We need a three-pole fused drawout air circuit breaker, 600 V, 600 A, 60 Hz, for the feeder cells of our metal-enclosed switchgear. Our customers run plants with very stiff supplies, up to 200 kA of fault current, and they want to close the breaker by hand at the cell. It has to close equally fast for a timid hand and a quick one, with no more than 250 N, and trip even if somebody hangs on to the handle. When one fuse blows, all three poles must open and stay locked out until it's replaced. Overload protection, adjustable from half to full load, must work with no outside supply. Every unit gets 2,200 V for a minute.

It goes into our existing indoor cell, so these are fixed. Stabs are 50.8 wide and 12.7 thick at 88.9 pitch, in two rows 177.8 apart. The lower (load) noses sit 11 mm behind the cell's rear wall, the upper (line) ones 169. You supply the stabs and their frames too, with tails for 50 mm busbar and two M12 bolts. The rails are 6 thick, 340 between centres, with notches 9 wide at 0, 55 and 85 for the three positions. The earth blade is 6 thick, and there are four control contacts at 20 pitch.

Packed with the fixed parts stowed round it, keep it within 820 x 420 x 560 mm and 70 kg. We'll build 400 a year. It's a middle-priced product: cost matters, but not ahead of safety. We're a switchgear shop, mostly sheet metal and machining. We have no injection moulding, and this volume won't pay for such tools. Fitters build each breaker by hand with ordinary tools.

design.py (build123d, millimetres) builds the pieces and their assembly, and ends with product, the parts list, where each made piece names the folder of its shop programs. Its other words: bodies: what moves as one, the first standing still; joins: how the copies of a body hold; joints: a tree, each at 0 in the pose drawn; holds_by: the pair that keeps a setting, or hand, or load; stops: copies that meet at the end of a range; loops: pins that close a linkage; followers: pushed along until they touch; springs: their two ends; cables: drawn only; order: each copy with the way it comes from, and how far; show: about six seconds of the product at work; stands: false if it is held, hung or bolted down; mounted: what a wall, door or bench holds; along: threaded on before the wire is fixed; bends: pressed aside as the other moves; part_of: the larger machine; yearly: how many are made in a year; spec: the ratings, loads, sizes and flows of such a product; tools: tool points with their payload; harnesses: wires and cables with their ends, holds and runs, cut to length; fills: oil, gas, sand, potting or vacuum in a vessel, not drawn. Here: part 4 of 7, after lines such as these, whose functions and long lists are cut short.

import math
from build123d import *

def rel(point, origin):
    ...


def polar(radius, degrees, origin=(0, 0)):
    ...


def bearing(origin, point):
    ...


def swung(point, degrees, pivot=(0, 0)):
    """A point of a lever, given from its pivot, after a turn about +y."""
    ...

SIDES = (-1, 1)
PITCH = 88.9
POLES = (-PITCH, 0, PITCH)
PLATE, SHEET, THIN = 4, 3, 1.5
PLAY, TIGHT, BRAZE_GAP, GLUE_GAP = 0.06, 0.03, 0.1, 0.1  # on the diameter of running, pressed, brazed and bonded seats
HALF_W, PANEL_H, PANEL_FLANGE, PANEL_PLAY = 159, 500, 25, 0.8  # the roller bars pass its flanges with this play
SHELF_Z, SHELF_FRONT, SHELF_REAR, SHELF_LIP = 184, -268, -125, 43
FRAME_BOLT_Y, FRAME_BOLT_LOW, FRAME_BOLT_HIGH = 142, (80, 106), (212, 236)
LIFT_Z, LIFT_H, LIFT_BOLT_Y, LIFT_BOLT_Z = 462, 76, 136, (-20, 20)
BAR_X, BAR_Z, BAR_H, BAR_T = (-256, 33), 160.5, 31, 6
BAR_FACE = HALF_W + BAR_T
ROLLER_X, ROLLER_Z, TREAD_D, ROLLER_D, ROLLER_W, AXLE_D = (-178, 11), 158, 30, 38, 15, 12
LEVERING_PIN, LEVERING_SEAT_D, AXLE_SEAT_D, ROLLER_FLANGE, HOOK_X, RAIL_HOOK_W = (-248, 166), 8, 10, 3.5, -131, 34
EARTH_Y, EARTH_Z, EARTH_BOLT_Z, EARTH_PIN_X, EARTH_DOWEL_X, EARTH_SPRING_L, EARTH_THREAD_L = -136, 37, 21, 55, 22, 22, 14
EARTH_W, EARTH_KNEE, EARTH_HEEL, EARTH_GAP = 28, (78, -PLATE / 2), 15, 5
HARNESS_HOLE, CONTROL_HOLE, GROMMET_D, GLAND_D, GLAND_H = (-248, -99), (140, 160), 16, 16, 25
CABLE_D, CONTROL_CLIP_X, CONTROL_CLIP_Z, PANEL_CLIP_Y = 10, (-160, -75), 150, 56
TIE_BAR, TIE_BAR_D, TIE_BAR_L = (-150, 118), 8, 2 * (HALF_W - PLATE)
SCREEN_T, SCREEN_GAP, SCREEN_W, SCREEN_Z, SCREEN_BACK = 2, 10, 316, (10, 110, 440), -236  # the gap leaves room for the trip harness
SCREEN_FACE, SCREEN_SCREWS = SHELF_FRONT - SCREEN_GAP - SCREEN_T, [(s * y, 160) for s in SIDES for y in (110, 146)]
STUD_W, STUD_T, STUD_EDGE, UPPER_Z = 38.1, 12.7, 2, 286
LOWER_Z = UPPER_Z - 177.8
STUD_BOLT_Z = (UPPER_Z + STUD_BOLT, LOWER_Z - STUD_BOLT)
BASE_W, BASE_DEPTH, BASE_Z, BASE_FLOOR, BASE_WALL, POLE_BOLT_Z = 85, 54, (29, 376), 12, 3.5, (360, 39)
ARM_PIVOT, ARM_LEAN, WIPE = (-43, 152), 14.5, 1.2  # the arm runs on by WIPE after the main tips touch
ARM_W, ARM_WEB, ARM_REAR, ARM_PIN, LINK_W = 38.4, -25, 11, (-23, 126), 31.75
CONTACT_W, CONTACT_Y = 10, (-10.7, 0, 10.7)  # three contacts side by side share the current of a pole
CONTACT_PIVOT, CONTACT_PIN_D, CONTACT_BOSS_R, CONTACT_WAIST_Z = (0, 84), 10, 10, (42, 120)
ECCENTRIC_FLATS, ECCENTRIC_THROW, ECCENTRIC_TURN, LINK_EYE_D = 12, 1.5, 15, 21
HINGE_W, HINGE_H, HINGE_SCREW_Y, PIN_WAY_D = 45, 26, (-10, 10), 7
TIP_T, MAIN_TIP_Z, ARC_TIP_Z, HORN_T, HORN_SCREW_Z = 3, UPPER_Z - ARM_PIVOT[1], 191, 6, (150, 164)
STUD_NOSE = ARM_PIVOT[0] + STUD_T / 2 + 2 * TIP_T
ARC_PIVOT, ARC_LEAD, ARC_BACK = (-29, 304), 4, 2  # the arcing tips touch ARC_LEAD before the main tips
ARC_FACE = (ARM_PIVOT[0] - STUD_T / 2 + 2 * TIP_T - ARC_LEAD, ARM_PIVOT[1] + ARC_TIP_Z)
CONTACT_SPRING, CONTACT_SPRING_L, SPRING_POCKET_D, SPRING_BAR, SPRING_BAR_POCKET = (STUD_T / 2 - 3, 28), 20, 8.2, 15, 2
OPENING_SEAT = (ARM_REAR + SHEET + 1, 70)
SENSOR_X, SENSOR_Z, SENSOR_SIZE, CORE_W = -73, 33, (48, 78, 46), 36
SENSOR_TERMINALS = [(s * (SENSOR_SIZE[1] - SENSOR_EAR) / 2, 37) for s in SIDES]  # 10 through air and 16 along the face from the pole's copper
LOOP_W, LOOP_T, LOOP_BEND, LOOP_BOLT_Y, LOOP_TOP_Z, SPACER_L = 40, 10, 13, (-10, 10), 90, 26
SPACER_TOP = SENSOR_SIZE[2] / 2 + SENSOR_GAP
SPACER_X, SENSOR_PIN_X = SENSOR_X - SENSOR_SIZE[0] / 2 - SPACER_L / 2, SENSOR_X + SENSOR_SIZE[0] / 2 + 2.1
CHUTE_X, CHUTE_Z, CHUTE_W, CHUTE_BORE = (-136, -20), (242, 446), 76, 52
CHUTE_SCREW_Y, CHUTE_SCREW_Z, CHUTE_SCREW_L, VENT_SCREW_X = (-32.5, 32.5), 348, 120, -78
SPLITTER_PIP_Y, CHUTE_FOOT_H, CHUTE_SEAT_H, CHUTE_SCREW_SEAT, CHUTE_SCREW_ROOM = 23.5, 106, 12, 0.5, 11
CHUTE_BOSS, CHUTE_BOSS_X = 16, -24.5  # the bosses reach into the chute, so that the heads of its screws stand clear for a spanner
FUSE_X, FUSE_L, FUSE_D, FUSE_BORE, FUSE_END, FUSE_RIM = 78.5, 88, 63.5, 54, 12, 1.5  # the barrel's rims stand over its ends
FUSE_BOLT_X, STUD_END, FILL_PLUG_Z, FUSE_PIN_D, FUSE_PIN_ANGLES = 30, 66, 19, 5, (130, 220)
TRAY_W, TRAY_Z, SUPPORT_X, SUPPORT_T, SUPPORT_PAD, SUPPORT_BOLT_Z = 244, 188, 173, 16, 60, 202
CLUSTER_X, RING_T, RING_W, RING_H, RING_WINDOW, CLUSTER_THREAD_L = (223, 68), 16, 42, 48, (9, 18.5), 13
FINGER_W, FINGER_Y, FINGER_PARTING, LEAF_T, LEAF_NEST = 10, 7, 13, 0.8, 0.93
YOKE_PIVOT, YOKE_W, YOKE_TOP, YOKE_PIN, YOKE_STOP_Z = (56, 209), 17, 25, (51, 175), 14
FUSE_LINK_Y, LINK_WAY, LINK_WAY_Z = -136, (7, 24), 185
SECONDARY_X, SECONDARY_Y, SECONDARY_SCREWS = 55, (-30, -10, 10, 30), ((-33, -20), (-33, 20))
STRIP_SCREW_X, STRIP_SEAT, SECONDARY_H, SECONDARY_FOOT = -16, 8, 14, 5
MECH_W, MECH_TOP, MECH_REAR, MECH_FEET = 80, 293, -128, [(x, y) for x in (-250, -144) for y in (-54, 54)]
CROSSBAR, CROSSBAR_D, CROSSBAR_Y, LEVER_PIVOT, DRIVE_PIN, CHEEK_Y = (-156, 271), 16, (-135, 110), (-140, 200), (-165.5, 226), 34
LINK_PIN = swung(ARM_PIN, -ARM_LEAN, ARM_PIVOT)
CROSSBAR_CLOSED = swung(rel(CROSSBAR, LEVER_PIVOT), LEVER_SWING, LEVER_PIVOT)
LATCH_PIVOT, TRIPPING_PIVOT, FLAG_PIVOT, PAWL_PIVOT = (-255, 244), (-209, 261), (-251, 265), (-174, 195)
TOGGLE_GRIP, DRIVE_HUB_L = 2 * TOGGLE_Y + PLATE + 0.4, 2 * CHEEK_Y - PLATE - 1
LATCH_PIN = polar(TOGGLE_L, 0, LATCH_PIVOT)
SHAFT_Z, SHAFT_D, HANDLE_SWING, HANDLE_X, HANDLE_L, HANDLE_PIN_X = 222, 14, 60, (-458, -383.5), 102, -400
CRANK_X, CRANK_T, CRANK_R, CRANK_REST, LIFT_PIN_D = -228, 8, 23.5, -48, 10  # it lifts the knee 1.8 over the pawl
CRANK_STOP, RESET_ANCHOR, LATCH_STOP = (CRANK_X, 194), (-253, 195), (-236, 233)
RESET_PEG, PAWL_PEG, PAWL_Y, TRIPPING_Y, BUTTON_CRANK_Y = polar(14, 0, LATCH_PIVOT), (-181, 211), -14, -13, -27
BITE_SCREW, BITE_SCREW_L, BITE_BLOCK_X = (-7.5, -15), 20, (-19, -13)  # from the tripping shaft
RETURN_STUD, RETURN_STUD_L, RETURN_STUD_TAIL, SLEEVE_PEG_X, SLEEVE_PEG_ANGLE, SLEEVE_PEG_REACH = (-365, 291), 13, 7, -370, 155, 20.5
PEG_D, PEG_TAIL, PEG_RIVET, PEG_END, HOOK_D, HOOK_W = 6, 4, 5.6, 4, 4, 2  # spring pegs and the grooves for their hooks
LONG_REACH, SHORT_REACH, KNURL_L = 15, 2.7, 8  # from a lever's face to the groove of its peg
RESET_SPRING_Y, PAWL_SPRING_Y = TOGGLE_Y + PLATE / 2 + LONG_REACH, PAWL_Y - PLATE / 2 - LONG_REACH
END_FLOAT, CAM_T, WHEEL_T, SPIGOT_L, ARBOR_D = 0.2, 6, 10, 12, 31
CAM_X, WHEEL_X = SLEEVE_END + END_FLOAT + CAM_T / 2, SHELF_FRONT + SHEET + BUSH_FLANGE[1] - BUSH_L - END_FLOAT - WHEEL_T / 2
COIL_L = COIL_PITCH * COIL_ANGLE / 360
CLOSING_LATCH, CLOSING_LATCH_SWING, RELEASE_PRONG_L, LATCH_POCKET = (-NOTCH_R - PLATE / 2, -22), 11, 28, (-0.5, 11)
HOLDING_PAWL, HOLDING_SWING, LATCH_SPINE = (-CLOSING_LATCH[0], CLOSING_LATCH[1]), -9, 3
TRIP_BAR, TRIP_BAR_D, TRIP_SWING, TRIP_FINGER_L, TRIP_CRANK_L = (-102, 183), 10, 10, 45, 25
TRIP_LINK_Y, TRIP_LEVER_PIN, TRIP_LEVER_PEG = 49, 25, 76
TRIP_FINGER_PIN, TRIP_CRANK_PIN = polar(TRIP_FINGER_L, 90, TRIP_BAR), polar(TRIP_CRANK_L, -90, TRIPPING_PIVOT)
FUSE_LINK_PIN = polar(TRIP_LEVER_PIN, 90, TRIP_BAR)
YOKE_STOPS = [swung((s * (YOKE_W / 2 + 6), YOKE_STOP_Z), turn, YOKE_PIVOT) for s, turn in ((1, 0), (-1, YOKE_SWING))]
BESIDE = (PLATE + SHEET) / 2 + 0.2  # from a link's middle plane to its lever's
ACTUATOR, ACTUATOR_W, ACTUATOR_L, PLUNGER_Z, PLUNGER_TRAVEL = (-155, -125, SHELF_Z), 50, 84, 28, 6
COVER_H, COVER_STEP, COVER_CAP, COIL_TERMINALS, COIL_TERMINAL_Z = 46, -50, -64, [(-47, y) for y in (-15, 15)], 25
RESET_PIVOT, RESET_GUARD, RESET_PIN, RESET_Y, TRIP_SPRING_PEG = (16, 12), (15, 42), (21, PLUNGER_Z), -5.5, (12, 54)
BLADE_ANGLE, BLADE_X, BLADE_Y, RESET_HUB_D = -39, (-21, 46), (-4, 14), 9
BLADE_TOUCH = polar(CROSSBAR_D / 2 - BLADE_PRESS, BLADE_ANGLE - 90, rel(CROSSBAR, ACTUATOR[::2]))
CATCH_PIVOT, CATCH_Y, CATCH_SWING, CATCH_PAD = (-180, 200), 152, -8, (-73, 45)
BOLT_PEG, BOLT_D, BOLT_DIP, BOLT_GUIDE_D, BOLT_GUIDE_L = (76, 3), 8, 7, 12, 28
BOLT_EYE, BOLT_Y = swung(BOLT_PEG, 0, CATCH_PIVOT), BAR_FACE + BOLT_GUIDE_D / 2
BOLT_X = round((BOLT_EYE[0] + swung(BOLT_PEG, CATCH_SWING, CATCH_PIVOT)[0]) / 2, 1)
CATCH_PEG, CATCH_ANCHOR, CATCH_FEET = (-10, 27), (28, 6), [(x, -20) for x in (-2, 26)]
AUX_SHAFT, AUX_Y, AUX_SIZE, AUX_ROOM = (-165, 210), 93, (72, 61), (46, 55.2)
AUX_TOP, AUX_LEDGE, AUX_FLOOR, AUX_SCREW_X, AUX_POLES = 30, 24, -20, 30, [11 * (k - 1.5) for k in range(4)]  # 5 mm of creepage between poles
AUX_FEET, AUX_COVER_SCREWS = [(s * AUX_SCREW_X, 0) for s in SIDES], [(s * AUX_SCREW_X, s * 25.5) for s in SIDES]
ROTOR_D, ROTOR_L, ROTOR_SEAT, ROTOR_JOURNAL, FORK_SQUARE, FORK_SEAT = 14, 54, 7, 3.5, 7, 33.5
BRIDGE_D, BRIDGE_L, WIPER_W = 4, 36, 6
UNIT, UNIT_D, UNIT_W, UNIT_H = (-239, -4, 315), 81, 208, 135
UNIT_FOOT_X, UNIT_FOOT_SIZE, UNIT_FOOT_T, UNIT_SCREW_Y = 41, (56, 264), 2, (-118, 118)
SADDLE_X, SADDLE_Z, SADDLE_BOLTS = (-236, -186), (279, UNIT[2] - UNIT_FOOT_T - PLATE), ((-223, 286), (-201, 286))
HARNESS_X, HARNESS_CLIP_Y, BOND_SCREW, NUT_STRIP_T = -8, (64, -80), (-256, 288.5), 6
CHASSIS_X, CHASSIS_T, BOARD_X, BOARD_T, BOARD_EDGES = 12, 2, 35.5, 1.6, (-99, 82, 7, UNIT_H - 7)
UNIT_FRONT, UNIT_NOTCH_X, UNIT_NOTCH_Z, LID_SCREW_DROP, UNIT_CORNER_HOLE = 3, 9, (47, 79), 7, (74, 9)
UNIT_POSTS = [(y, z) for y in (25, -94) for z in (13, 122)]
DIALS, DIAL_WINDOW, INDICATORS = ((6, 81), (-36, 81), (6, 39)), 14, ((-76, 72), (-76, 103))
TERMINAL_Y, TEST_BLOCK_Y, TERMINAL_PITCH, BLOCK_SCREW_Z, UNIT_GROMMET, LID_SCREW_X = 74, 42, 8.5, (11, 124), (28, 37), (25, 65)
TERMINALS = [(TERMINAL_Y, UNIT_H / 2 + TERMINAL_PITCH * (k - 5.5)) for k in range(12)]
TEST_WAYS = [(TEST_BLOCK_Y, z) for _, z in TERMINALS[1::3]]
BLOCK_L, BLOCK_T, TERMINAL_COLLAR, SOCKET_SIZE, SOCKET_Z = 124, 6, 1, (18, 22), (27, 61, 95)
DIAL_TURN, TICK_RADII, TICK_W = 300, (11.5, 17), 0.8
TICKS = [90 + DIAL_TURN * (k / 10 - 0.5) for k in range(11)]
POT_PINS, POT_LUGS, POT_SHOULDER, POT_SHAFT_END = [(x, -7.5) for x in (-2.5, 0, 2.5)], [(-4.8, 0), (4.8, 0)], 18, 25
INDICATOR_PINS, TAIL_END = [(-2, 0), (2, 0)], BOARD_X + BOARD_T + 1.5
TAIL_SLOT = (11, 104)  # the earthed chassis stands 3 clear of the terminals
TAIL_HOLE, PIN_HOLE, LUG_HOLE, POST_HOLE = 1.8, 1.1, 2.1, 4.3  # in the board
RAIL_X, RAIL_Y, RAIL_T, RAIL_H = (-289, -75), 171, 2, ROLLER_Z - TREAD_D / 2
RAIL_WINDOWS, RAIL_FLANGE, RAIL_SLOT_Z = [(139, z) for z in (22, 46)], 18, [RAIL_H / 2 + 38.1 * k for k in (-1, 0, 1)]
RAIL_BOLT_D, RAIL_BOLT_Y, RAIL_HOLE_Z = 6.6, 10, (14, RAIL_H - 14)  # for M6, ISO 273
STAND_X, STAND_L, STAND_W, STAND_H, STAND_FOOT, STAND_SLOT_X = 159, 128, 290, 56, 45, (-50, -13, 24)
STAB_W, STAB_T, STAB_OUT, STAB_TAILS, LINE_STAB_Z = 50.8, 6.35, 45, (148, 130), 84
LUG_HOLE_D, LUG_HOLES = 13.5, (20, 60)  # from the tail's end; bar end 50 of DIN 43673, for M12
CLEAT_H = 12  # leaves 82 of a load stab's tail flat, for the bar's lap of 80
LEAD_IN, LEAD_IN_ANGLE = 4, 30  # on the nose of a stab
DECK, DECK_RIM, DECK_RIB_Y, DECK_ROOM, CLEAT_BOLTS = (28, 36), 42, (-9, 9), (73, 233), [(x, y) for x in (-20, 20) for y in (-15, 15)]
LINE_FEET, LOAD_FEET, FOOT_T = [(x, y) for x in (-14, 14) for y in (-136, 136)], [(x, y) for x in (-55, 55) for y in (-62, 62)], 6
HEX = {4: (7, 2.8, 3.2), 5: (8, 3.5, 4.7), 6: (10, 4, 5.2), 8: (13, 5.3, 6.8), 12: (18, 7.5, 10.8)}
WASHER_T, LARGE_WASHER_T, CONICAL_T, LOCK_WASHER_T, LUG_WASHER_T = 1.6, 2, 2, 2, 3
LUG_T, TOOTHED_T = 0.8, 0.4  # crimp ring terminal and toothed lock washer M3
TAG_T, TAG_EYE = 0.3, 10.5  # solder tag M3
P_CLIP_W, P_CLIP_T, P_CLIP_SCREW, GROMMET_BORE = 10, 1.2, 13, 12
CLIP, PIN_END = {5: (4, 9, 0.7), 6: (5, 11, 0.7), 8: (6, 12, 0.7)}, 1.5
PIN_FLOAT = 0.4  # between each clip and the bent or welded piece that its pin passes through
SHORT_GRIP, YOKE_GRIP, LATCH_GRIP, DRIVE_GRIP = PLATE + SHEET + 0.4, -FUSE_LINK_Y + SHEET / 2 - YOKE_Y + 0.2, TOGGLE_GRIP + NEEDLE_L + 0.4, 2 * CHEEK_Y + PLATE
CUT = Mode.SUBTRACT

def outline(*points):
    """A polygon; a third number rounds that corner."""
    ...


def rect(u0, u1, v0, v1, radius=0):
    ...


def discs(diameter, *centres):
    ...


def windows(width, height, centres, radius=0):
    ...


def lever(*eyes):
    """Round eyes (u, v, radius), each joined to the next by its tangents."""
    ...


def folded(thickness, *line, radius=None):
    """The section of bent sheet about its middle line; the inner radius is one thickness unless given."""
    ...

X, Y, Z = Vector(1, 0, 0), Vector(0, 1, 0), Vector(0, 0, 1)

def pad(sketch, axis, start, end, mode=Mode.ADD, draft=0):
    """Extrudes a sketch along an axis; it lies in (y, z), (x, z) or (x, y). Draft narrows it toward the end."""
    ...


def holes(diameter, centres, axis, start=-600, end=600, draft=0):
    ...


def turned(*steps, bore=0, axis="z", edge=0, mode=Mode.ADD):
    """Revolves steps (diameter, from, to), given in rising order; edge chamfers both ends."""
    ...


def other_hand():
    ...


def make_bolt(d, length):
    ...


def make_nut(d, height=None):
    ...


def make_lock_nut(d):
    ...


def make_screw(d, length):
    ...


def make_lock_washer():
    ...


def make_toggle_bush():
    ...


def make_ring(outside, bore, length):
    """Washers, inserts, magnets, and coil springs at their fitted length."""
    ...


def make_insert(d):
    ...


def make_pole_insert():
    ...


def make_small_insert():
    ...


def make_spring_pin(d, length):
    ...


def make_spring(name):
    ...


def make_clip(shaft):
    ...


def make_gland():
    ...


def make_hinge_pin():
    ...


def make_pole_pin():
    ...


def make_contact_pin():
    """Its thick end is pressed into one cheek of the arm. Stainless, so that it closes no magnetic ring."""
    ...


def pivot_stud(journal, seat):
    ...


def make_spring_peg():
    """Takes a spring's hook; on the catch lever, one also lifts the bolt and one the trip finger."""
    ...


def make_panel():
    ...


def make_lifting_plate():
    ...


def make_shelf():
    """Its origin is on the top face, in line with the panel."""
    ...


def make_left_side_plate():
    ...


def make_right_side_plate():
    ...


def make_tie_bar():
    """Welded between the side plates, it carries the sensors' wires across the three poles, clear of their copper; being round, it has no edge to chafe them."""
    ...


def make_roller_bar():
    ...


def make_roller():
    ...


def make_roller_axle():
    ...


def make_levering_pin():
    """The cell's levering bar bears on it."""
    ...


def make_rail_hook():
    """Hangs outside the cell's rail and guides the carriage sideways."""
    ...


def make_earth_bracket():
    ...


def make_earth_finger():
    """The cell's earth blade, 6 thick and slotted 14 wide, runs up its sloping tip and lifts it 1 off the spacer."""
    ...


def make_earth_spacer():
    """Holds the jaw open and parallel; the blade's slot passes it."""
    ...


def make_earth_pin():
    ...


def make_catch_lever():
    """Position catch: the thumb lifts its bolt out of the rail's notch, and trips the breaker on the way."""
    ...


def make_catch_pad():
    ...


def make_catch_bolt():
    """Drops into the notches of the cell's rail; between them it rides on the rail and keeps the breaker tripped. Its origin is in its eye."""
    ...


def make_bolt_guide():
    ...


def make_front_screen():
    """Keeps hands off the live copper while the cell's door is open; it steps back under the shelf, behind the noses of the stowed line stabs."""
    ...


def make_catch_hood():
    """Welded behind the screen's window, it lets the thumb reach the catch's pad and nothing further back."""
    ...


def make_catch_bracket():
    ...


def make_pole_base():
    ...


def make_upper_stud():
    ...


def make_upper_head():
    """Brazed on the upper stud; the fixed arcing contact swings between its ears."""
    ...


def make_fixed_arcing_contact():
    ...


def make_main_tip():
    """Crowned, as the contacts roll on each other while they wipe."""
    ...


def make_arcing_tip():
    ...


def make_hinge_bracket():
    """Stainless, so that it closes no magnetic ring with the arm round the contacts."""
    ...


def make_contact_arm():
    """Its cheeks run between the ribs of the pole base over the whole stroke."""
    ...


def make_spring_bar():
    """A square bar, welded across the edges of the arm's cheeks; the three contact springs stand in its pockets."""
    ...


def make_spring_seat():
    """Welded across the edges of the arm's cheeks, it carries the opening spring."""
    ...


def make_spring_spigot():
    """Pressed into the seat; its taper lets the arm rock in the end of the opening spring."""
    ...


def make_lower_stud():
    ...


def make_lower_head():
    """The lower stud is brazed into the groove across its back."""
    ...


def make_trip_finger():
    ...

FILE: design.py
def make_auxiliary_wiper():
    """The bridge presses its hump back by 0.5."""
    foot, leaf, hump = AUX_LEDGE + LEAF_T / 2, AUX_ROOM[0] / 2 - 2.5, BRIDGE_L / 2 - 0.3
    with BuildPart() as part:
        pad(folded(LEAF_T, (AUX_SCREW_X + 4.5, foot), (leaf, foot), (leaf, 7), (hump, 0), (leaf, -7), radius=2), "y", -WIPER_W / 2, WIPER_W / 2)
        holes(3.2, [(AUX_SCREW_X, 0)], "z")
    return part.part


def make_rotor_stud():
    return pivot_stud(ROTOR_JOURNAL, ROTOR_SEAT - 1)


def make_auxiliary_shaft():
    """Its knurled end is pressed into the rotor; the fork sits on its square."""
    rotor, end = -ROTOR_L / 2, END_FLOAT - FORK_SEAT - SHEET
    with BuildPart() as part:
        turned((12, -FORK_SEAT, rotor - ROTOR_JOURNAL), (10 - PLAY, rotor - ROTOR_JOURNAL, rotor), (8 + TIGHT, rotor, rotor + ROTOR_SEAT - 1), axis="y", edge=0.4)
        pad(windows(FORK_SQUARE, FORK_SQUARE, [(0, 0)], 0.5), "y", end, -FORK_SEAT)
        holes(4, [(0, 0)], "y", end, end + 10)
    return part.part


def make_auxiliary_fork():
    near, far = math.dist(AUX_SHAFT, CROSSBAR), math.dist(AUX_SHAFT, CROSSBAR_CLOSED)
    with BuildPart() as part:
        pad(lever((0, 0, 9), (near, 0, 13), (far - 6, 0, 13)), "y", 0, SHEET)
        pad(lever((near - 1, 0, CROSSBAR_D / 2 + 0.1), (far + 20, 0, CROSSBAR_D / 2 + 0.1)), "y", 0, SHEET, CUT)
        pad(windows(FORK_SQUARE + 0.1, FORK_SQUARE + 0.1, [(0, 0)]), "y", 0, SHEET, CUT)
    return part.part


# ---------------------------------------------------------------- Trip unit
def make_unit_saddle():
    """Its origin is on its top face, under the housing's front edge."""
    origin, leg, drop = (UNIT[0], SADDLE_Z[1]), (MECH_W + SHEET) / 2, SADDLE_Z[0] - SADDLE_Z[1]
    with BuildPart() as part:
        pad(folded(SHEET, (-leg, drop), (-leg, -SHEET / 2), (leg, -SHEET / 2), (leg, drop)), "x", SADDLE_X[0] - origin[0], SADDLE_X[1] - origin[0])
        holes(6.6, [rel(p, origin) for p in SADDLE_BOLTS], "y")
    return part.part


def make_nut_strip():
    """Lies inside a cheek, and takes both bolts of the saddle."""
    bolts = [rel(bolt, SADDLE_BOLTS[0]) for bolt in SADDLE_BOLTS]
    with BuildPart() as part:
        pad(lever(*[(*bolt, 6.5) for bolt in bolts]), "y", -NUT_STRIP_T / 2, NUT_STRIP_T / 2)
        holes(6, bolts, "y")
    return part.part


def foot_strip(thickness):
    pad(windows(*UNIT_FOOT_SIZE, [(UNIT_FOOT_X, 0)], 4), "z", 0, thickness)
    holes(5.5, [(UNIT_FOOT_X, y) for y in UNIT_SCREW_Y], "z")


def make_unit_platform():
    """The trip unit is screwed to its ends; its two ears carry the harness, and are no wider than the clips that cover their edges."""
    tip, root, half = HARNESS_X - 4, UNIT_FOOT_X - UNIT_FOOT_SIZE[0] / 2, P_CLIP_W / 2
    with BuildPart() as part:
        foot_strip(PLATE)
        for y in HARNESS_CLIP_Y:
            pad(outline((root, y - half), (tip, y - half, 4), (tip, y + half, 4), (root, y + half)), "z", 0, PLATE)
            holes(4, [(HARNESS_X + P_CLIP_SCREW, y)], "z")
    return part.part


def make_unit_foot():
    with BuildPart() as part:
        foot_strip(UNIT_FOOT_T)
    return part.part


def make_unit_housing():
    side, back, (low, high) = (UNIT_W - THIN) / 2, UNIT_D - THIN / 2, UNIT_NOTCH_Z
    with BuildPart() as part:
        pad(folded(THIN, (-side, 20), (-side, THIN / 2), (side, THIN / 2), (side, 20)), "x", CHASSIS_X - 1, UNIT_D - 4)
        for y in (-side, side):
            pad(outline((CHASSIS_X - 1, 4), (UNIT_D, 4), (UNIT_D, UNIT_H), (UNIT_FRONT, UNIT_H), (UNIT_FRONT, high), (UNIT_NOTCH_X, high), (UNIT_NOTCH_X, low), (UNIT_FRONT, low),
                        (UNIT_FRONT, 12), (CHASSIS_X - 1, 12)), "y", y - THIN / 2, y + THIN / 2)
        pad(folded(THIN, (60, THIN / 2), (back, THIN / 2), (back, UNIT_H)), "y", 2.5 - side, side - 2.5)
        holes(4.5, UNIT_POSTS, "x")
        holes(3.2, [(x, UNIT_H - LID_SCREW_DROP) for x in LID_SCREW_X], "y")
        holes(3.2, [UNIT_CORNER_HOLE], "y")  # it hangs by these to be painted
        holes(GROMMET_D, [UNIT_GROMMET], "y", 0, UNIT_W)
    return part.part


def make_unit_lid():
    lip = UNIT_W / 2 - 1.5 * THIN
    with BuildPart() as part:
        pad(folded(THIN, (-lip, -12), (-lip, THIN / 2), (lip, THIN / 2), (lip, -12)), "x", UNIT_FRONT, UNIT_D - THIN - 0.5)
        holes(2.2, [(x, -LID_SCREW_DROP) for x in LID_SCREW_X], "y")
    return part.part


def unit_openings():
    holes(4.5, UNIT_POSTS, "x")
    holes(6.5, DIALS, "x")
    holes(8.2, INDICATORS, "x")
    pad(windows(12, 7, [(y, z + DIAL_WINDOW) for y, z in DIALS], 1), "x", -5, 5, CUT)


def make_unit_chassis():
    with BuildPart() as part:
        pad(rect(-100, 88, 4, UNIT_H - 3, 2), "x", 0, CHASSIS_T)
        unit_openings()
        holes(4.5, [(y, z) for y in (TERMINAL_Y, TEST_BLOCK_Y) for z in BLOCK_SCREW_Z], "x")
        pad(windows(SOCKET_SIZE[0] + 0.6, SOCKET_SIZE[1] + 0.6, [(TEST_BLOCK_Y, z) for z in SOCKET_Z], 1), "x", 0, CHASSIS_T, CUT)
        pad(windows(*TAIL_SLOT, [(TERMINAL_Y, UNIT_H / 2)], 2), "x", 0, CHASSIS_T, CUT)  # tails to the board
    return part.part


def make_unit_face():
    with BuildPart() as part:
        pad(rect(-100, 31, 6, UNIT_H - 5, 2), "x", -THIN, 0)
        unit_openings()
    return part.part


def around(centres, offsets):
    return [(u + du, v + dv) for u, v in centres for du, dv in offsets]


def make_trip_board():
    """Lies flat: its x is the product's y, its y the height. Its parts look to the rear; terminals, dials and indicators stand on its underside."""
    with BuildPart() as part:
        pad(rect(*BOARD_EDGES), "z", 0, BOARD_T)
        holes(POST_HOLE, UNIT_POSTS, "z")
        holes(TAIL_HOLE, TERMINALS + TEST_WAYS, "z")
        holes(PIN_HOLE, around(DIALS, POT_PINS) + around(INDICATORS, INDICATOR_PINS), "z")
        holes(LUG_HOLE, around(DIALS, POT_LUGS), "z")
    return part.part


def make_board_spacer():
    return make_ring(8, 4.3, BOARD_X - CHASSIS_X - CHASSIS_T)


def make_board_pillar():
    length = UNIT_D - THIN - BOARD_X - BOARD_T
    with BuildPart() as part:
        turned((8, 0, length), edge=0.3)
        holes(4, [(0, 0)], "z", 0, 12)
        holes(4, [(0, 0)], "z", length - 12, length)
    return part.part


def make_potentiometer():
    with BuildPart() as part:
        pad(windows(9.5, 10.6, [(0, -0.3)], 0.8), "z", 0, 10)
        pad(windows(8.5, 4.5, [(0, -5.55)]), "z", 4.2, 5.8)
        pad(windows(0.9, 0.5, POT_PINS), "z", -3.5, 5)
        pad(windows(0.8, 1.8, POT_LUGS), "z", -3.5, 10)
        turned((7, 10, 15))
        holes(6, [(0, 0)], "z", 8, 15)
    return part.part


def make_potentiometer_shaft():
    with BuildPart() as part:
        turned((6 - PLAY, 8, POT_SHAFT_END), edge=0.4)
        pad(rect(-3, 3, 1.5, 3), "z", POT_SHOULDER, POT_SHAFT_END, CUT)
        pad(windows(0.8, 6, [(0, 0)]), "z", POT_SHAFT_END - 1.5, POT_SHAFT_END, CUT)
    return part.part


def make_setting_dial():
    """Keyed on the flat of a potentiometer's shaft; its ticks are read through a window in the face."""
    with BuildPart() as part:
        turned((38, 0, SHEET), bore=6.1)
        pad(rect(-3, 3, 1.55, 4), "z", 0, SHEET)
        with Locations(*[Rot(0, 0, angle) * Pos(sum(TICK_RADII) / 2, 0, SHEET) for angle in TICKS]):
            Box(TICK_RADII[1] - TICK_RADII[0], TICK_W, 0.6, mode=CUT)
    return part.part


def make_trip_indicator():
    with BuildPart() as part:
        turned((8, -18, 0), (12, 0, 3), (6, 3, 6), edge=0.5)
        pad(discs(0.8, *INDICATOR_PINS), "z", -18, CHASSIS_X - THIN - TAIL_END)
    return part.part


def make_terminal_strip():
    with BuildPart() as part:
        pad(windows(22, BLOCK_L, [(TERMINAL_Y, UNIT_H / 2)], 1), "x", -BLOCK_T, 0)
        pad(windows(22, len(TERMINALS) * TERMINAL_PITCH + 1.5, [(TERMINAL_Y, UNIT_H / 2)]), "x", -13, -BLOCK_T)
        pad(windows(22, TERMINAL_PITCH - 1.5, TERMINALS), "x", -13, -BLOCK_T, CUT)
        holes(4.5, TERMINALS + [(TERMINAL_Y, z) for z in BLOCK_SCREW_Z], "x")
    return part.part


def make_unit_terminal():
    """Its tail reaches through the chassis into the board."""
    back = -TERMINAL_COLLAR - BLOCK_T
    with BuildPart() as part:
        turned((1.5, back + CHASSIS_X - TAIL_END, back), (4.5, back, -TERMINAL_COLLAR), (6, -TERMINAL_COLLAR, 0))
        holes(3, [(0, 0)], "z", -BLOCK_T, 0)
    return part.part


def make_test_block():
    """Lies behind the chassis; its sockets bring out the delay ramp, the peak current and the supply, each with the common line."""
    with BuildPart() as part:
        pad(windows(SOCKET_SIZE[0], BLOCK_L, [(TEST_BLOCK_Y, UNIT_H / 2)], 1), "x", CHASSIS_T, CHASSIS_T + BLOCK_T)
        pad(windows(*SOCKET_SIZE, [(TEST_BLOCK_Y, z) for z in SOCKET_Z], 1), "x", -7, CHASSIS_T)
        pad(windows(6.5, 1.6, around([(TEST_BLOCK_Y, z) for z in SOCKET_Z], [(0, -4), (0, 4)])), "x", -7, CHASSIS_T, CUT)
        pad(discs(1.5, *TEST_WAYS), "x", CHASSIS_T + BLOCK_T, TAIL_END - CHASSIS_X)
        holes(4, [(TEST_BLOCK_Y, z) for z in BLOCK_SCREW_Z], "x")
    return part.part


# ---------------------------------------------------------------- The cell's fixed parts
def rail_plate(right):
    """A side of the frame that holds the line stabs behind the cell's rear wall, to which its outward flange is bolted; the fuses reach in between the two."""
    length, half = RAIL_X[1] - RAIL_X[0], RAIL_T / 2
    with BuildPart() as part:
        pad(folded(RAIL_T, (half, -44), (half, -half), (length - half, -half), (length - half, RAIL_FLANGE)), "z", 0, RAIL_H)
        pad(windows(11, 11, RAIL_WINDOWS), "y", -RAIL_T, 0, CUT)
        for z in RAIL_SLOT_Z:
            pad(lever((RAIL_BOLT_Y, z, RAIL_BOLT_D / 2), (2 * RAIL_FLANGE, z, RAIL_BOLT_D / 2)), "x", length - RAIL_T, length, CUT)
        holes(RAIL_BOLT_D, [(RAIL_BOLT_Y, z) for z in RAIL_HOLE_Z], "x", length - RAIL_T, length)
        holes(9, [(y - RAIL_Y, LINE_STAB_Z + x) for x, y in LINE_FEET if y > 0], "x")
        if right:
            other_hand()
        else:
            pad(windows(BOLT_D + 1, 2 * BOLT_DIP + 3, [(BOLT_X - RAIL_X[0], RAIL_H)], 1), "y", -RAIL_T, 0, CUT)  # takes the catch bolt in transit
    return part.part


def make_left_rail_plate():
    return rail_plate(False)


def make_right_rail_plate():
    return rail_plate(True)


def make_stab_stand():
    """Its feet are bolted behind the cell's rear wall, like the rail plates. It is 158 shallower than they are, and so makes up the step between the two rows of clusters."""
    leg, top, toe = (STAND_W - SHEET) / 2, STAND_H - SHEET / 2, STAND_W / 2 + STAND_FOOT
    with BuildPart() as part:
        pad(folded(SHEET, (-toe, SHEET / 2), (-leg, SHEET / 2), (-leg, top), (leg, top), (leg, SHEET / 2), (toe, SHEET / 2)), "x", -STAND_L / 2, STAND_L / 2)
        pad(windows(60, 2 * PITCH + STAB_W + 16, [(0, 0)], 5), "z", 10, STAND_H, CUT)
        pad(windows(14, 9, [(x, s * (toe - 14)) for x in STAND_SLOT_X for s in SIDES], 4), "z", 0, SHEET, CUT)
        holes(9, LOAD_FEET, "z")
    return part.part


def stab_base(feet):
    pad(windows(83, 243, [(0, 0)], 5), "z", 0, DECK_RIM, draft=1.5)
    pad(windows(*DECK_ROOM, [(0, 0)], 3), "z", 0, DECK[0], CUT, draft=1.5)
    pad(windows(*DECK_ROOM, [(0, 0)], 3), "z", DECK_RIM, DECK[1], CUT, draft=1.5)
    pad(windows(75, 5, [(0, s * PITCH / 2 + d) for s in SIDES for d in DECK_RIB_Y]), "z", DECK[1], DECK_RIM, draft=1.5)
    pad(windows(2 * STAB_T + 1, STAB_W + 1, [(STAB_T / 2, y) for y in POLES]), "z", DECK[1], DECK[0], CUT, draft=1)
    holes(9, [(x, y + pole) for pole in POLES for x, y in CLEAT_BOLTS], "z", DECK[1], DECK[0], draft=1)
    holes(9, feet, "z", FOOT_T, 0, draft=1)


def make_line_stab_base():
    with BuildPart() as part:
        pad(outline(*[(s * x, s * y, 5) for s in SIDES for x, y in ((45, -130), (45, 130), (24, 147), (-24, 147))]), "z", 0, FOOT_T, draft=1.5)
        stab_base(LINE_FEET)
    return part.part


def make_load_stab_base():
    with BuildPart() as part:
        with BuildSketch(mode=Mode.PRIVATE) as foot:
            RectangleRounded(89, 250, 5)
            for x, y in LOAD_FEET:
                add(lever((x / 2, y, 24), (x, y, 13)))
        pad(foot.sketch, "z", 0, FOOT_T, draft=1.5)
        stab_base(LOAD_FEET)
    return part.part


def stab_bar(tail):
    """Flat bar with a lead-in on the -x side of its nose."""
    half, run = STAB_T / 2, LEAD_IN / math.tan(math.radians(LEAD_IN_ANGLE))
    pad(outline((half, -STAB_OUT), (half, tail), (-half, tail), (-half, run - STAB_OUT), (LEAD_IN - half, -STAB_OUT)), "y", -STAB_W / 2, STAB_W / 2)


def stab(tail):
    with BuildPart() as part:
        stab_bar(tail)
        holes(LUG_HOLE_D, [(0, tail - z) for z in LUG_HOLES], "x")
    return part.part


def make_line_stab():
    return stab(STAB_TAILS[0])


def make_load_stab():
    return stab(STAB_TAILS[1])


def make_stab_pad():
    """Doubles the stab to the 12.7 that the fingers grip."""
    with BuildPart() as part:
        stab_bar(5)
    return part.part


def make_stab_cleat():
    upright = (STAB_T + SHEET) / 2
    with BuildPart() as part:
        pad(folded(SHEET, (upright, CLEAT_H), (upright, SHEET / 2), (29, SHEET / 2)), "y", -STAB_W / 2, STAB_W / 2)
        holes(9, [p for p in CLEAT_BOLTS if p[0] > 0], "z")
    return part.part


# ---------------------------------------------------------------- Places
def xyz(point, y=0):
    return [point[0], y, point[1]]


def at(point, y=0, turn=0):
    return Pos(*xyz(point, y)) * Rot(0, turn, 0)


def aimed(start, end, y=0):
    return at(start, y, -bearing(start, end))


def facing(way, x=0, y=0, z=0):
    """Stands a screw, nut, pin or spring at a point, with its z along way."""
    return Location(Plane((x, y, z), z_dir=way))


def across(side, point, y):
    return facing(side * Y, *xyz(point, y))


def each(bases, *places):
    return [base * place for base in bases for place in places]


def placed(piece, places, lift=0):
    return [place * Pos(0, 0, lift) * piece for place in places]


def hooked(name):
    """A tension spring between the two pegs that its hooks hang on."""
    (_, start), (_, end), hooks = HOOKED[name]
    return facing(Vector(end) - Vector(start), *start) * Pos(0, 0, hooks[0]) * make_spring(name)


POLE = [Pos(0, y, 0) for y in POLES]
ARM = each(POLE, at(ARM_PIVOT, 0, -ARM_LEAN))
FUSE = each(POLE, Pos(FUSE_X, 0, UPPER_Z))
SENSOR = each(POLE, Pos(SENSOR_X, 0, SENSOR_Z))
CLUSTER = [Pos(x, y, z) for x, z in zip(CLUSTER_X, (UPPER_Z, LOWER_Z)) for y in POLES]
FINGER = each(CLUSTER, *[Rot(turn, 0, 0) * Pos(0, s * FINGER_Y, 0) for turn in (0, 180) for s in SIDES])
STAB_BASE = [Pos(RAIL_X[0], 0, LINE_STAB_Z) * Rot(0, -90, 0), Pos(STAND_X, 0, STAND_H)]
STAB = each(STAB_BASE, *POLE)
IN_ACTUATOR, IN_UNIT, ON_CATCH = Pos(*ACTUATOR), Pos(*UNIT), at(CATCH_PIVOT, CATCH_Y)
ON_PLUNGER, ON_CRANK = IN_ACTUATOR * Pos(0, 0, PLUNGER_Z), Pos(CRANK_X, 0, SHAFT_Z)
ON_BLADE, MECH_BOLTS = IN_ACTUATOR * at(BLADE_TOUCH, RESET_Y, -BLADE_ANGLE), [Pos(x, y, SHELF_Z + SHEET) for x, y in MECH_FEET]
YOKE_SCREWS = [across(-1, p, -TRAY_W / 2) for p in YOKE_STOPS]
ROLLER = [facing(s * Y, x, s * BAR_FACE, ROLLER_Z) for s in SIDES for x in ROLLER_X]

CARRIAGE_BOLTS = [facing(-X, -PLATE, s * FRAME_BOLT_Y, z) for z in FRAME_BOLT_LOW + FRAME_BOLT_HIGH for s in SIDES]
LIFTING_BOLTS = [facing(-X, -PLATE, s * LIFT_BOLT_Y, LIFT_Z + z) for s in SIDES for z in LIFT_BOLT_Z]
POLE_BOLTS = each(POLE, *[facing(X, PLATE, 0, z) for z in POLE_BOLT_Z])
BASE_INSERTS = {8: [facing(X, 0, 0, z) for z in POLE_BOLT_Z],
                5: [facing(-X, -BASE_FLOOR, y, ARM_PIVOT[1]) for y in HINGE_SCREW_Y] + [facing(-X, CHUTE_BOSS_X, y, CHUTE_SCREW_Z) for y in CHUTE_SCREW_Y]}
CHUTE_SCREWS = each(POLE, *[facing(-X, CHUTE_X[0] + CHUTE_SCREW_SEAT, y, CHUTE_SCREW_Z) for y in CHUTE_SCREW_Y])
SIDE_CONTACTS = each(ARM, *[Pos(0, y, 0) for y in CONTACT_Y[::2]])
STUD_BOLTS = each(POLE, *[facing(X, 0, 0, z) for z in STUD_BOLT_Z])
BAR_BOLTS = each(POLE, *[facing(X, -BASE_FLOOR, y, LOOP_TOP_Z) for y in LOOP_BOLT_Y])
SHUNT_BOLTS = each(POLE, *[Pos(SPACER_X, y, SENSOR_Z + SPACER_TOP + LOOP_T) for y in LOOP_BOLT_Y])
FUSE_BOLTS = each(POLE, Pos(FUSE_BOLT_X, 0, UPPER_Z + 1.5 * STUD_T), Pos(SUPPORT_X + SUPPORT_T / 2, 0, UPPER_Z + STUD_T / 2))
SUPPORT_BOLTS = [facing(X, SUPPORT_X + SUPPORT_T, y, SUPPORT_BOLT_Z) for y in POLES[::2]]
STAB_BOLTS = each(STAB, *[Pos(x, y, DECK[1] + SHEET) for x, y in CLEAT_BOLTS])
STAB_BOLT_HEADS = each(STAB, *[facing(-Z, x, y, DECK[0]) for x, y in CLEAT_BOLTS])
BASE_BOLTS = [base * Pos(x, y, FOOT_T) for base, feet in zip(STAB_BASE, (LINE_FEET, LOAD_FEET)) for x, y in feet]
LUG_SCREWS = each(STAB[:3], facing(X, STAB_T / 2, 0, STAB_TAILS[0] - LUG_HOLES[0]))
FRAME_PINS = [across(-1, p, -MECH_W / 2) for p in (LATCH_PIVOT, PAWL_PIVOT, LEVER_PIVOT, FLAG_PIVOT)]
ANCHOR_PINS = [across(-1, p, -MECH_W / 2) for p in (CRANK_STOP, RESET_ANCHOR, LATCH_STOP)]
HINGE_PINS = each(POLE, across(-1, ARM_PIVOT, -HINGE_W / 2))
LINK_PINS = each(POLE, across(-1, LINK_PIN, -ARM_W / 2))
ECCENTRICS = each(POLE, at(LINK_PIN, 0, -bearing(CROSSBAR, LINK_PIN)) * Pos(0, 0, ECCENTRIC_THROW) * Rot(90, 0, ECCENTRIC_TURN))
CONTACT_PINS = each(POLE, across(-1, swung(CONTACT_PIVOT, -ARM_LEAN, ARM_PIVOT), -ARM_W / 2))
ARC_PINS = each(POLE, across(-1, ARC_PIVOT, -ARM_W / 2))
SHORT_PINS = [across(-1, p, TRIP_LINK_Y + SHEET / 2 + 0.1 - SHORT_GRIP) for p in (TRIP_CRANK_PIN, TRIP_FINGER_PIN)]
SHORT_PINS += [across(-1, FUSE_LINK_PIN, FUSE_LINK_Y + SHEET / 2 + 0.1 - SHORT_GRIP), across(1, CATCH_PIVOT, CATCH_Y + PLATE / 2 + 0.1)]
ACTUATOR_PINS = [IN_ACTUATOR * across(-1, p, -ACTUATOR_W / 2) for p in (RESET_PIVOT, RESET_GUARD)]
AT_DRIVE_PIN, AT_LATCH_PIN = across(-1, DRIVE_PIN, -DRIVE_GRIP / 2), across(1, LATCH_PIN, TOGGLE_GRIP / 2)
AT_LATCH_ROLLER, AT_BITE_SCREW = across(-1, LATCH_PIN, -TOGGLE_GRIP / 2 - 0.2), at(TRIPPING_PIVOT, TRIP_LINK_Y - BESIDE) * Pos(0, 0, BITE_SCREW[1])
AT_YOKE_PIN = across(-1, YOKE_PIN, FUSE_LINK_Y - SHEET / 2 - 0.1)
STRIP_SEATS = [Pos(SECONDARY_X + STRIP_SCREW_X, y, TRAY_Z - STRIP_SEAT) for y in SECONDARY_Y]
ON_BOARD = IN_UNIT * Location(Plane.YZ.offset(BOARD_X))
POTS, TARGETS = ([ON_BOARD * Pos(*p) * Rot(0, 180, 0) for p in places] for places in (DIALS, INDICATORS))
ON_WHEEL, (ON_CLOSING_LATCH, ON_HOLDING_PAWL) = Pos(WHEEL_X, 0, SHAFT_Z), [Pos(WHEEL_X, y, SHAFT_Z + z) for y, z in (CLOSING_LATCH, HOLDING_PAWL)]
LATCH_SPRING_SEATS = [(place * Pos(0, -s * LATCH_POCKET[0], LATCH_POCKET[1])).position for s, place in zip(SIDES, (ON_CLOSING_LATCH, ON_HOLDING_PAWL))]
COIL_X = (CAM_X + CAM_T / 2 + WHEEL_X - WHEEL_T / 2 - COIL_L) / 2

IN_SWITCH, FORK_Y = at(AUX_SHAFT, AUX_Y), AUX_Y - FORK_SEAT - SHEET
WIPER = [IN_SWITCH * Pos(0, y, 0) * Rot(0, 0, turn) for y in AUX_POLES for turn in (180, 0)]
WIPER_SEATS = each(WIPER, Pos(AUX_SCREW_X, 0, AUX_LEDGE))
SWITCH_FEET = [IN_SWITCH * facing(-Z, x, y, SHELF_Z - AUX_SHAFT[1]) for x, y in AUX_FEET]
ON_CHASSIS = IN_UNIT * Pos(CHASSIS_X, 0, 0)
TERMINAL_SCREWS = [ON_CHASSIS * facing(-X, -BLOCK_T, TERMINAL_Y, z) for z in BLOCK_SCREW_Z]
UNIT_SCREWS = [IN_UNIT * Pos(UNIT_FOOT_X, y, 0) for y in UNIT_SCREW_Y]
WIRED = {1: "N", 2: "DN", 3: "N", 4: "DP", 6: "C", 9: "B", 12: "A"}  # ways of the terminal strip, from the bottom; the first earths the sensors
WAY_SEATS = [ON_CHASSIS * Location(Plane((-BLOCK_T - TERMINAL_COLLAR, *p), Y, -X)) for p in TERMINALS]
COIL_SEATS = [ON_PLUNGER * Pos(x, y, COIL_TERMINAL_Z) for x, y in COIL_TERMINALS]
SENSOR_SEATS = each(SENSOR, *[Location(Plane((-SENSOR_SIZE[0] / 2, *p), Z, -X)) for p in SENSOR_TERMINALS])
# Ring terminals lie on these places, and their wires leave along x
SWITCH_LUGS, STRIP_LUGS = each(WIPER_SEATS[4:], Pos(0, 0, LEAF_T)), each(STRIP_SEATS, Rot(0, 180, 0) * Pos(0, 0, LEAF_T))
UNIT_LUGS, COIL_LUGS = [WAY_SEATS[way - 1] for way in WIRED], each(COIL_SEATS, Rot(0, 0, 180) * Pos(0, 0, TAG_T))
BOND_LUG = Location(Plane(xyz(BOND_SCREW, MECH_W / 2), Z, Y))
COMMON_LUGS = {n: SENSOR_SEATS[n - 1] * Pos(0, 0, LUG_T) * Rot(0, 0, -35) for n in (2, 4)}  # the common wire comes on a second ring, and goes on from the first
SENSOR_LUGS = [COMMON_LUGS.get(n, seat) for n, seat in enumerate(SENSOR_SEATS, 1)]
LUGS = SWITCH_LUGS + STRIP_LUGS + COIL_LUGS + UNIT_LUGS + SENSOR_LUGS + [BOND_LUG]
GLANDS = [facing(-Z, HARNESS_HOLE[0], -s * HARNESS_HOLE[1], SHELF_Z - PLATE) for s in SIDES] + [facing(X, PLATE, *CONTROL_HOLE)]
HARNESS_CLIPS = [IN_UNIT * Pos(HARNESS_X, y, -UNIT_FOOT_T) for y in HARNESS_CLIP_Y]
CONTROL_CLIPS = [Location(Plane((x, HALF_W - PLATE, CONTROL_CLIP_Z), -Z, -Y)) for x in CONTROL_CLIP_X]
CABLE_CLIPS = HARNESS_CLIPS + CONTROL_CLIPS + [Location(Plane((PLATE, PANEL_CLIP_Y, CONTROL_HOLE[1]), -Z, X))]
IN_CLIPS = [place.position for place in each(CABLE_CLIPS, Pos(0, 0, CABLE_D / 2 + P_CLIP_T))]
IN_GROMMET = (IN_UNIT * across(1, UNIT_GROMMET, (UNIT_W - THIN) / 2)).position
CLIP_SCREWS = each(CABLE_CLIPS, Pos(P_CLIP_SCREW, 0, 2 * P_CLIP_T))
RETURN_HOOK = polar(SLEEVE_PEG_REACH, SLEEVE_PEG_ANGLE, (0, SHAFT_Z))
TRIP_SPRING_Y, CATCH_SPRING_Y = FUSE_LINK_Y - BESIDE - PLATE / 2 - SHORT_REACH, CATCH_Y - PLATE / 2 - LONG_REACH
HOOK = PEG_D / 2 + 0.1

# Tension springs: both ends, and the length of each hook
HOOKED = {
    "Return spring": (("frame", xyz(RETURN_STUD, RETURN_HOOK[0])), ("handle", [SLEEVE_PEG_X, *RETURN_HOOK]), (HOOK, HOOK + 1.8)),
    "Reset spring": (("frame", xyz(RESET_ANCHOR, RESET_SPRING_Y)), ("latch link", xyz(RESET_PEG, RESET_SPRING_Y)), (HOOK, HOOK)),
    "Pawl spring": (("frame", xyz(CRANK_STOP, PAWL_SPRING_Y)), ("pawl", xyz(PAWL_PEG, PAWL_SPRING_Y)), (HOOK, HOOK)),
    "Trip spring": (("frame", xyz(swung(TRIP_SPRING_PEG, 0, ACTUATOR[::2]), TRIP_SPRING_Y)), ("trip bar", xyz(polar(TRIP_LEVER_PEG, 90, TRIP_BAR), TRIP_SPRING_Y)), (HOOK, HOOK)),
    "Catch spring": (("frame", xyz(swung(CATCH_ANCHOR, 0, CATCH_PIVOT), CATCH_SPRING_Y)), ("catch", xyz(swung(CATCH_PEG, 0, CATCH_PIVOT), CATCH_SPRING_Y)), (HOOK, HOOK)),
}

if __name__ == "__main__":
    bolt_16, bolt_20, bolt_25, bolt_30, bolt_35 = (make_bolt(8, length) for length in (16, 20, 25, 30, 35))
    nut, washer, small_clip, large_clip = make_nut(8), make_ring(16, 8.4, WASHER_T), make_clip(6), make_clip(8)
    screw_4x8, screw_5x10, conical, potentiometer, pot_shaft = make_screw(4, 8), make_screw(5, 10), make_ring(18, 8.4, CONICAL_T), make_potentiometer(), make_potentiometer_shaft()
    main_tip, arcing_tip, peg, trip_finger = make_main_tip(), make_arcing_tip(), make_spring_peg(), make_trip_finger()
    toggle_bush, terminal_insert, terminal_screw = make_toggle_bush(), make_insert(3), make_screw(3, 6)
    screw_3x5, screw_3x8, spring_pin_3x12, spring_pin_4x16 = make_screw(3, 5), make_screw(3, 8), make_spring_pin(3, 12), make_spring_pin(4, 16)
    spring_pin_5x12, lock_washer, nut_h, clip_gap = make_spring_pin(5, 12), make_lock_washer(), HEX[8][2], 0.02
    clip_t, on_lug = CLIP[6][2] + clip_gap, LUG_T + TOOTHED_T
    near_clip, far_clip = PIN_FLOAT + clip_gap, PIN_FLOAT + clip_t
    assembly = Compound(children=[
        make_panel(),  # Panel-1
        *placed(make_lifting_plate(), [Pos(0, s * HALF_W, LIFT_Z) * Rot(90 - 90 * s, 0, 0) for s in SIDES]),  # Lifting plate
        *placed(bolt_16, LIFTING_BOLTS),  # Lifting plate bolt
        *placed(nut, LIFTING_BOLTS, -2 * PLATE - nut_h),  # Lifting plate nut
        Pos(0, 0, SHELF_Z) * make_shelf(),  # Shelf-1
        Pos(0, HALF_W, 0) * make_left_side_plate(),  # Left side plate-1
        Pos(0, -HALF_W, 0) * make_right_side_plate(),  # Right side plate-1
        at(TIE_BAR) * make_tie_bar(),  # Tie bar-1
        make_front_screen(),  # Front screen-1
        make_catch_hood(),  # Catch hood-1
        *placed(make_ring(10, 5.5, SCREEN_GAP), [facing(-X, SHELF_FRONT, *p) for p in SCREEN_SCREWS]),  # Screen spacer
        *placed(make_screw(5, 16), [facing(-X, SCREEN_FACE, *p) for p in SCREEN_SCREWS]),  # Screen screw
        *placed(bolt_20, CARRIAGE_BOLTS),  # Frame bolt
        *placed(nut, CARRIAGE_BOLTS[:4], -2 * PLATE - nut_h),  # Frame nut
        *placed(nut, CARRIAGE_BOLTS[4:], -2 * PLATE - SHEET - nut_h),  # Frame nut
        *placed(make_roller_bar(), [Pos(0, s * (HALF_W + BAR_T / 2), BAR_Z) for s in SIDES]),  # Roller bar
        *placed(make_roller(), ROLLER, 0.3),  # Roller
        *placed(make_roller_axle(), ROLLER),  # Roller axle
        *placed(make_levering_pin(), [across(s, LEVERING_PIN, s * BAR_FACE) for s in SIDES]),  # Levering pin
        *placed(make_rail_hook(), [Pos(HOOK_X, s * BAR_FACE, BAR_Z) * Rot(0, 0, 90 - 90 * s) for s in SIDES]),  # Rail hook
        *placed(make_gland(), GLANDS),  # Cable gland
        Pos(0, EARTH_Y, EARTH_Z) * make_earth_bracket(),  # Earth bracket-1
        Pos(0, EARTH_Y, EARTH_Z) * make_earth_spacer(),  # Earth spacer-1
        Pos(0, EARTH_Y, EARTH_Z - EARTH_GAP) * make_earth_finger(),  # Earth finger-1
        Pos(EARTH_PIN_X, EARTH_Y, EARTH_Z + PLATE + EARTH_SPRING_L) * make_earth_pin(),  # Earth pin-1
        Pos(EARTH_PIN_X, EARTH_Y, EARTH_Z + PLATE) * make_spring("Earth spring"),  # Earth spring-1
        facing(-Z, EARTH_PIN_X, EARTH_Y, EARTH_Z - EARTH_GAP - PLATE) * make_lock_nut(8),  # Earth pin nut-1
        Pos(EARTH_DOWEL_X, EARTH_Y, EARTH_Z + PLATE) * spring_pin_4x16,  # Earth dowel-1
        facing(-X, 0, EARTH_Y, EARTH_BOLT_Z) * bolt_16,  # Earth bolt-1
        facing(X, 2 * PLATE, EARTH_Y, EARTH_BOLT_Z) * nut,  # Earth nut-1
        ON_CATCH * make_catch_lever(),  # Catch lever-1
        ON_CATCH * at(CATCH_PAD) * make_catch_pad(),  # Catch pad-1
        Pos(BOLT_X, BOLT_Y, BOLT_EYE[1]) * make_catch_bolt(),  # Catch bolt-1
        Pos(BOLT_X, BOLT_Y, BAR_Z - BOLT_GUIDE_L / 2) * make_bolt_guide(),  # Bolt guide-1
        ON_CATCH * make_catch_bracket(),  # Catch bracket-1
        *placed(screw_4x8, [Pos(CATCH_PIVOT[0] + x, CATCH_Y + y, SHELF_Z + SHEET) for x, y in CATCH_FEET]),  # Catch screw

        *placed(make_pole_base(), POLE),  # Pole base
        *placed(make_pole_insert(), each(POLE, *BASE_INSERTS[8])),  # Pole insert
        *placed(make_small_insert(), each(POLE, *BASE_INSERTS[5])),  # Small insert
        *placed(washer, POLE_BOLTS),  # Pole washer
        *placed(bolt_16, POLE_BOLTS, WASHER_T),  # Pole bolt
        *placed(make_upper_stud(), POLE, UPPER_Z),  # Upper stud
        *placed(make_upper_head(), each(POLE, Pos(-BASE_FLOOR, 0, UPPER_Z))),  # Upper head
        *placed(make_lower_stud(), POLE, LOWER_Z),  # Lower stud
        *placed(make_lower_head(), each(POLE, Pos(-BASE_FLOOR, 0, LOWER_Z))),  # Lower head
        *placed(washer, STUD_BOLTS),  # Stud washer
        *placed(lock_washer, STUD_BOLTS, WASHER_T),  # Stud lock washer
        *placed(bolt_25, STUD_BOLTS, WASHER_T + LOCK_WASHER_T),  # Stud bolt
        *placed(main_tip, each(POLE, *[Pos(STUD_NOSE, y, UPPER_Z) * Rot(0, 0, 180) for y in CONTACT_Y])),  # Main tip
        *placed(main_tip, each(ARM, *[Pos(STUD_T / 2, y, MAIN_TIP_Z) for y in CONTACT_Y])),  # Main tip
        *placed(arcing_tip, each(POLE, at(ARC_FACE) * Pos(-TIP_T, 0, 0))),  # Arcing tip
        *placed(arcing_tip, each(ARM, Pos(-STUD_T / 2, 0, ARC_TIP_Z))),  # Arcing tip
        *placed(make_fixed_arcing_contact(), each(POLE, at(ARC_PIVOT))),  # Fixed arcing contact
        *placed(make_spring("Arcing spring"), each(POLE, facing(X, ARC_PIVOT[0] + ARC_BACK, 0, ARC_FACE[1]))),  # Arcing spring
        *placed(make_pole_pin(), ARC_PINS + LINK_PINS),  # Pole pin
        *placed(small_clip, ARC_PINS + LINK_PINS, -ARM_W - far_clip),  # Pole pin clip
        *placed(small_clip, ARC_PINS + LINK_PINS, near_clip),  # Pole pin clip
        *placed(make_hinge_bracket(), each(POLE, at(ARM_PIVOT))),  # Hinge bracket
        *placed(screw_5x10, each(POLE, *[facing(-X, -BASE_FLOOR - SHEET, y, ARM_PIVOT[1]) for y in HINGE_SCREW_Y])),  # Hinge screw
        *placed(make_hinge_pin(), HINGE_PINS),  # Hinge pin
        *placed(small_clip, HINGE_PINS, -HINGE_W - far_clip),  # Hinge pin clip
        *placed(small_clip, HINGE_PINS, near_clip),  # Hinge pin clip
        *placed(make_contact_arm(), ARM),  # Contact arm
        *placed(make_spring_seat(), each(ARM, Pos(ARM_REAR, 0, OPENING_SEAT[1]))),  # Spring seat
        *placed(make_spring_bar(), each(ARM, Pos(ARM_REAR, 0, CONTACT_SPRING[1]))),  # Spring bar
        *placed(make_contact_pin(), CONTACT_PINS),  # Contact pin
        *placed(make_spring_spigot(), each(ARM, facing(X, *xyz(OPENING_SEAT)))),  # Spring spigot
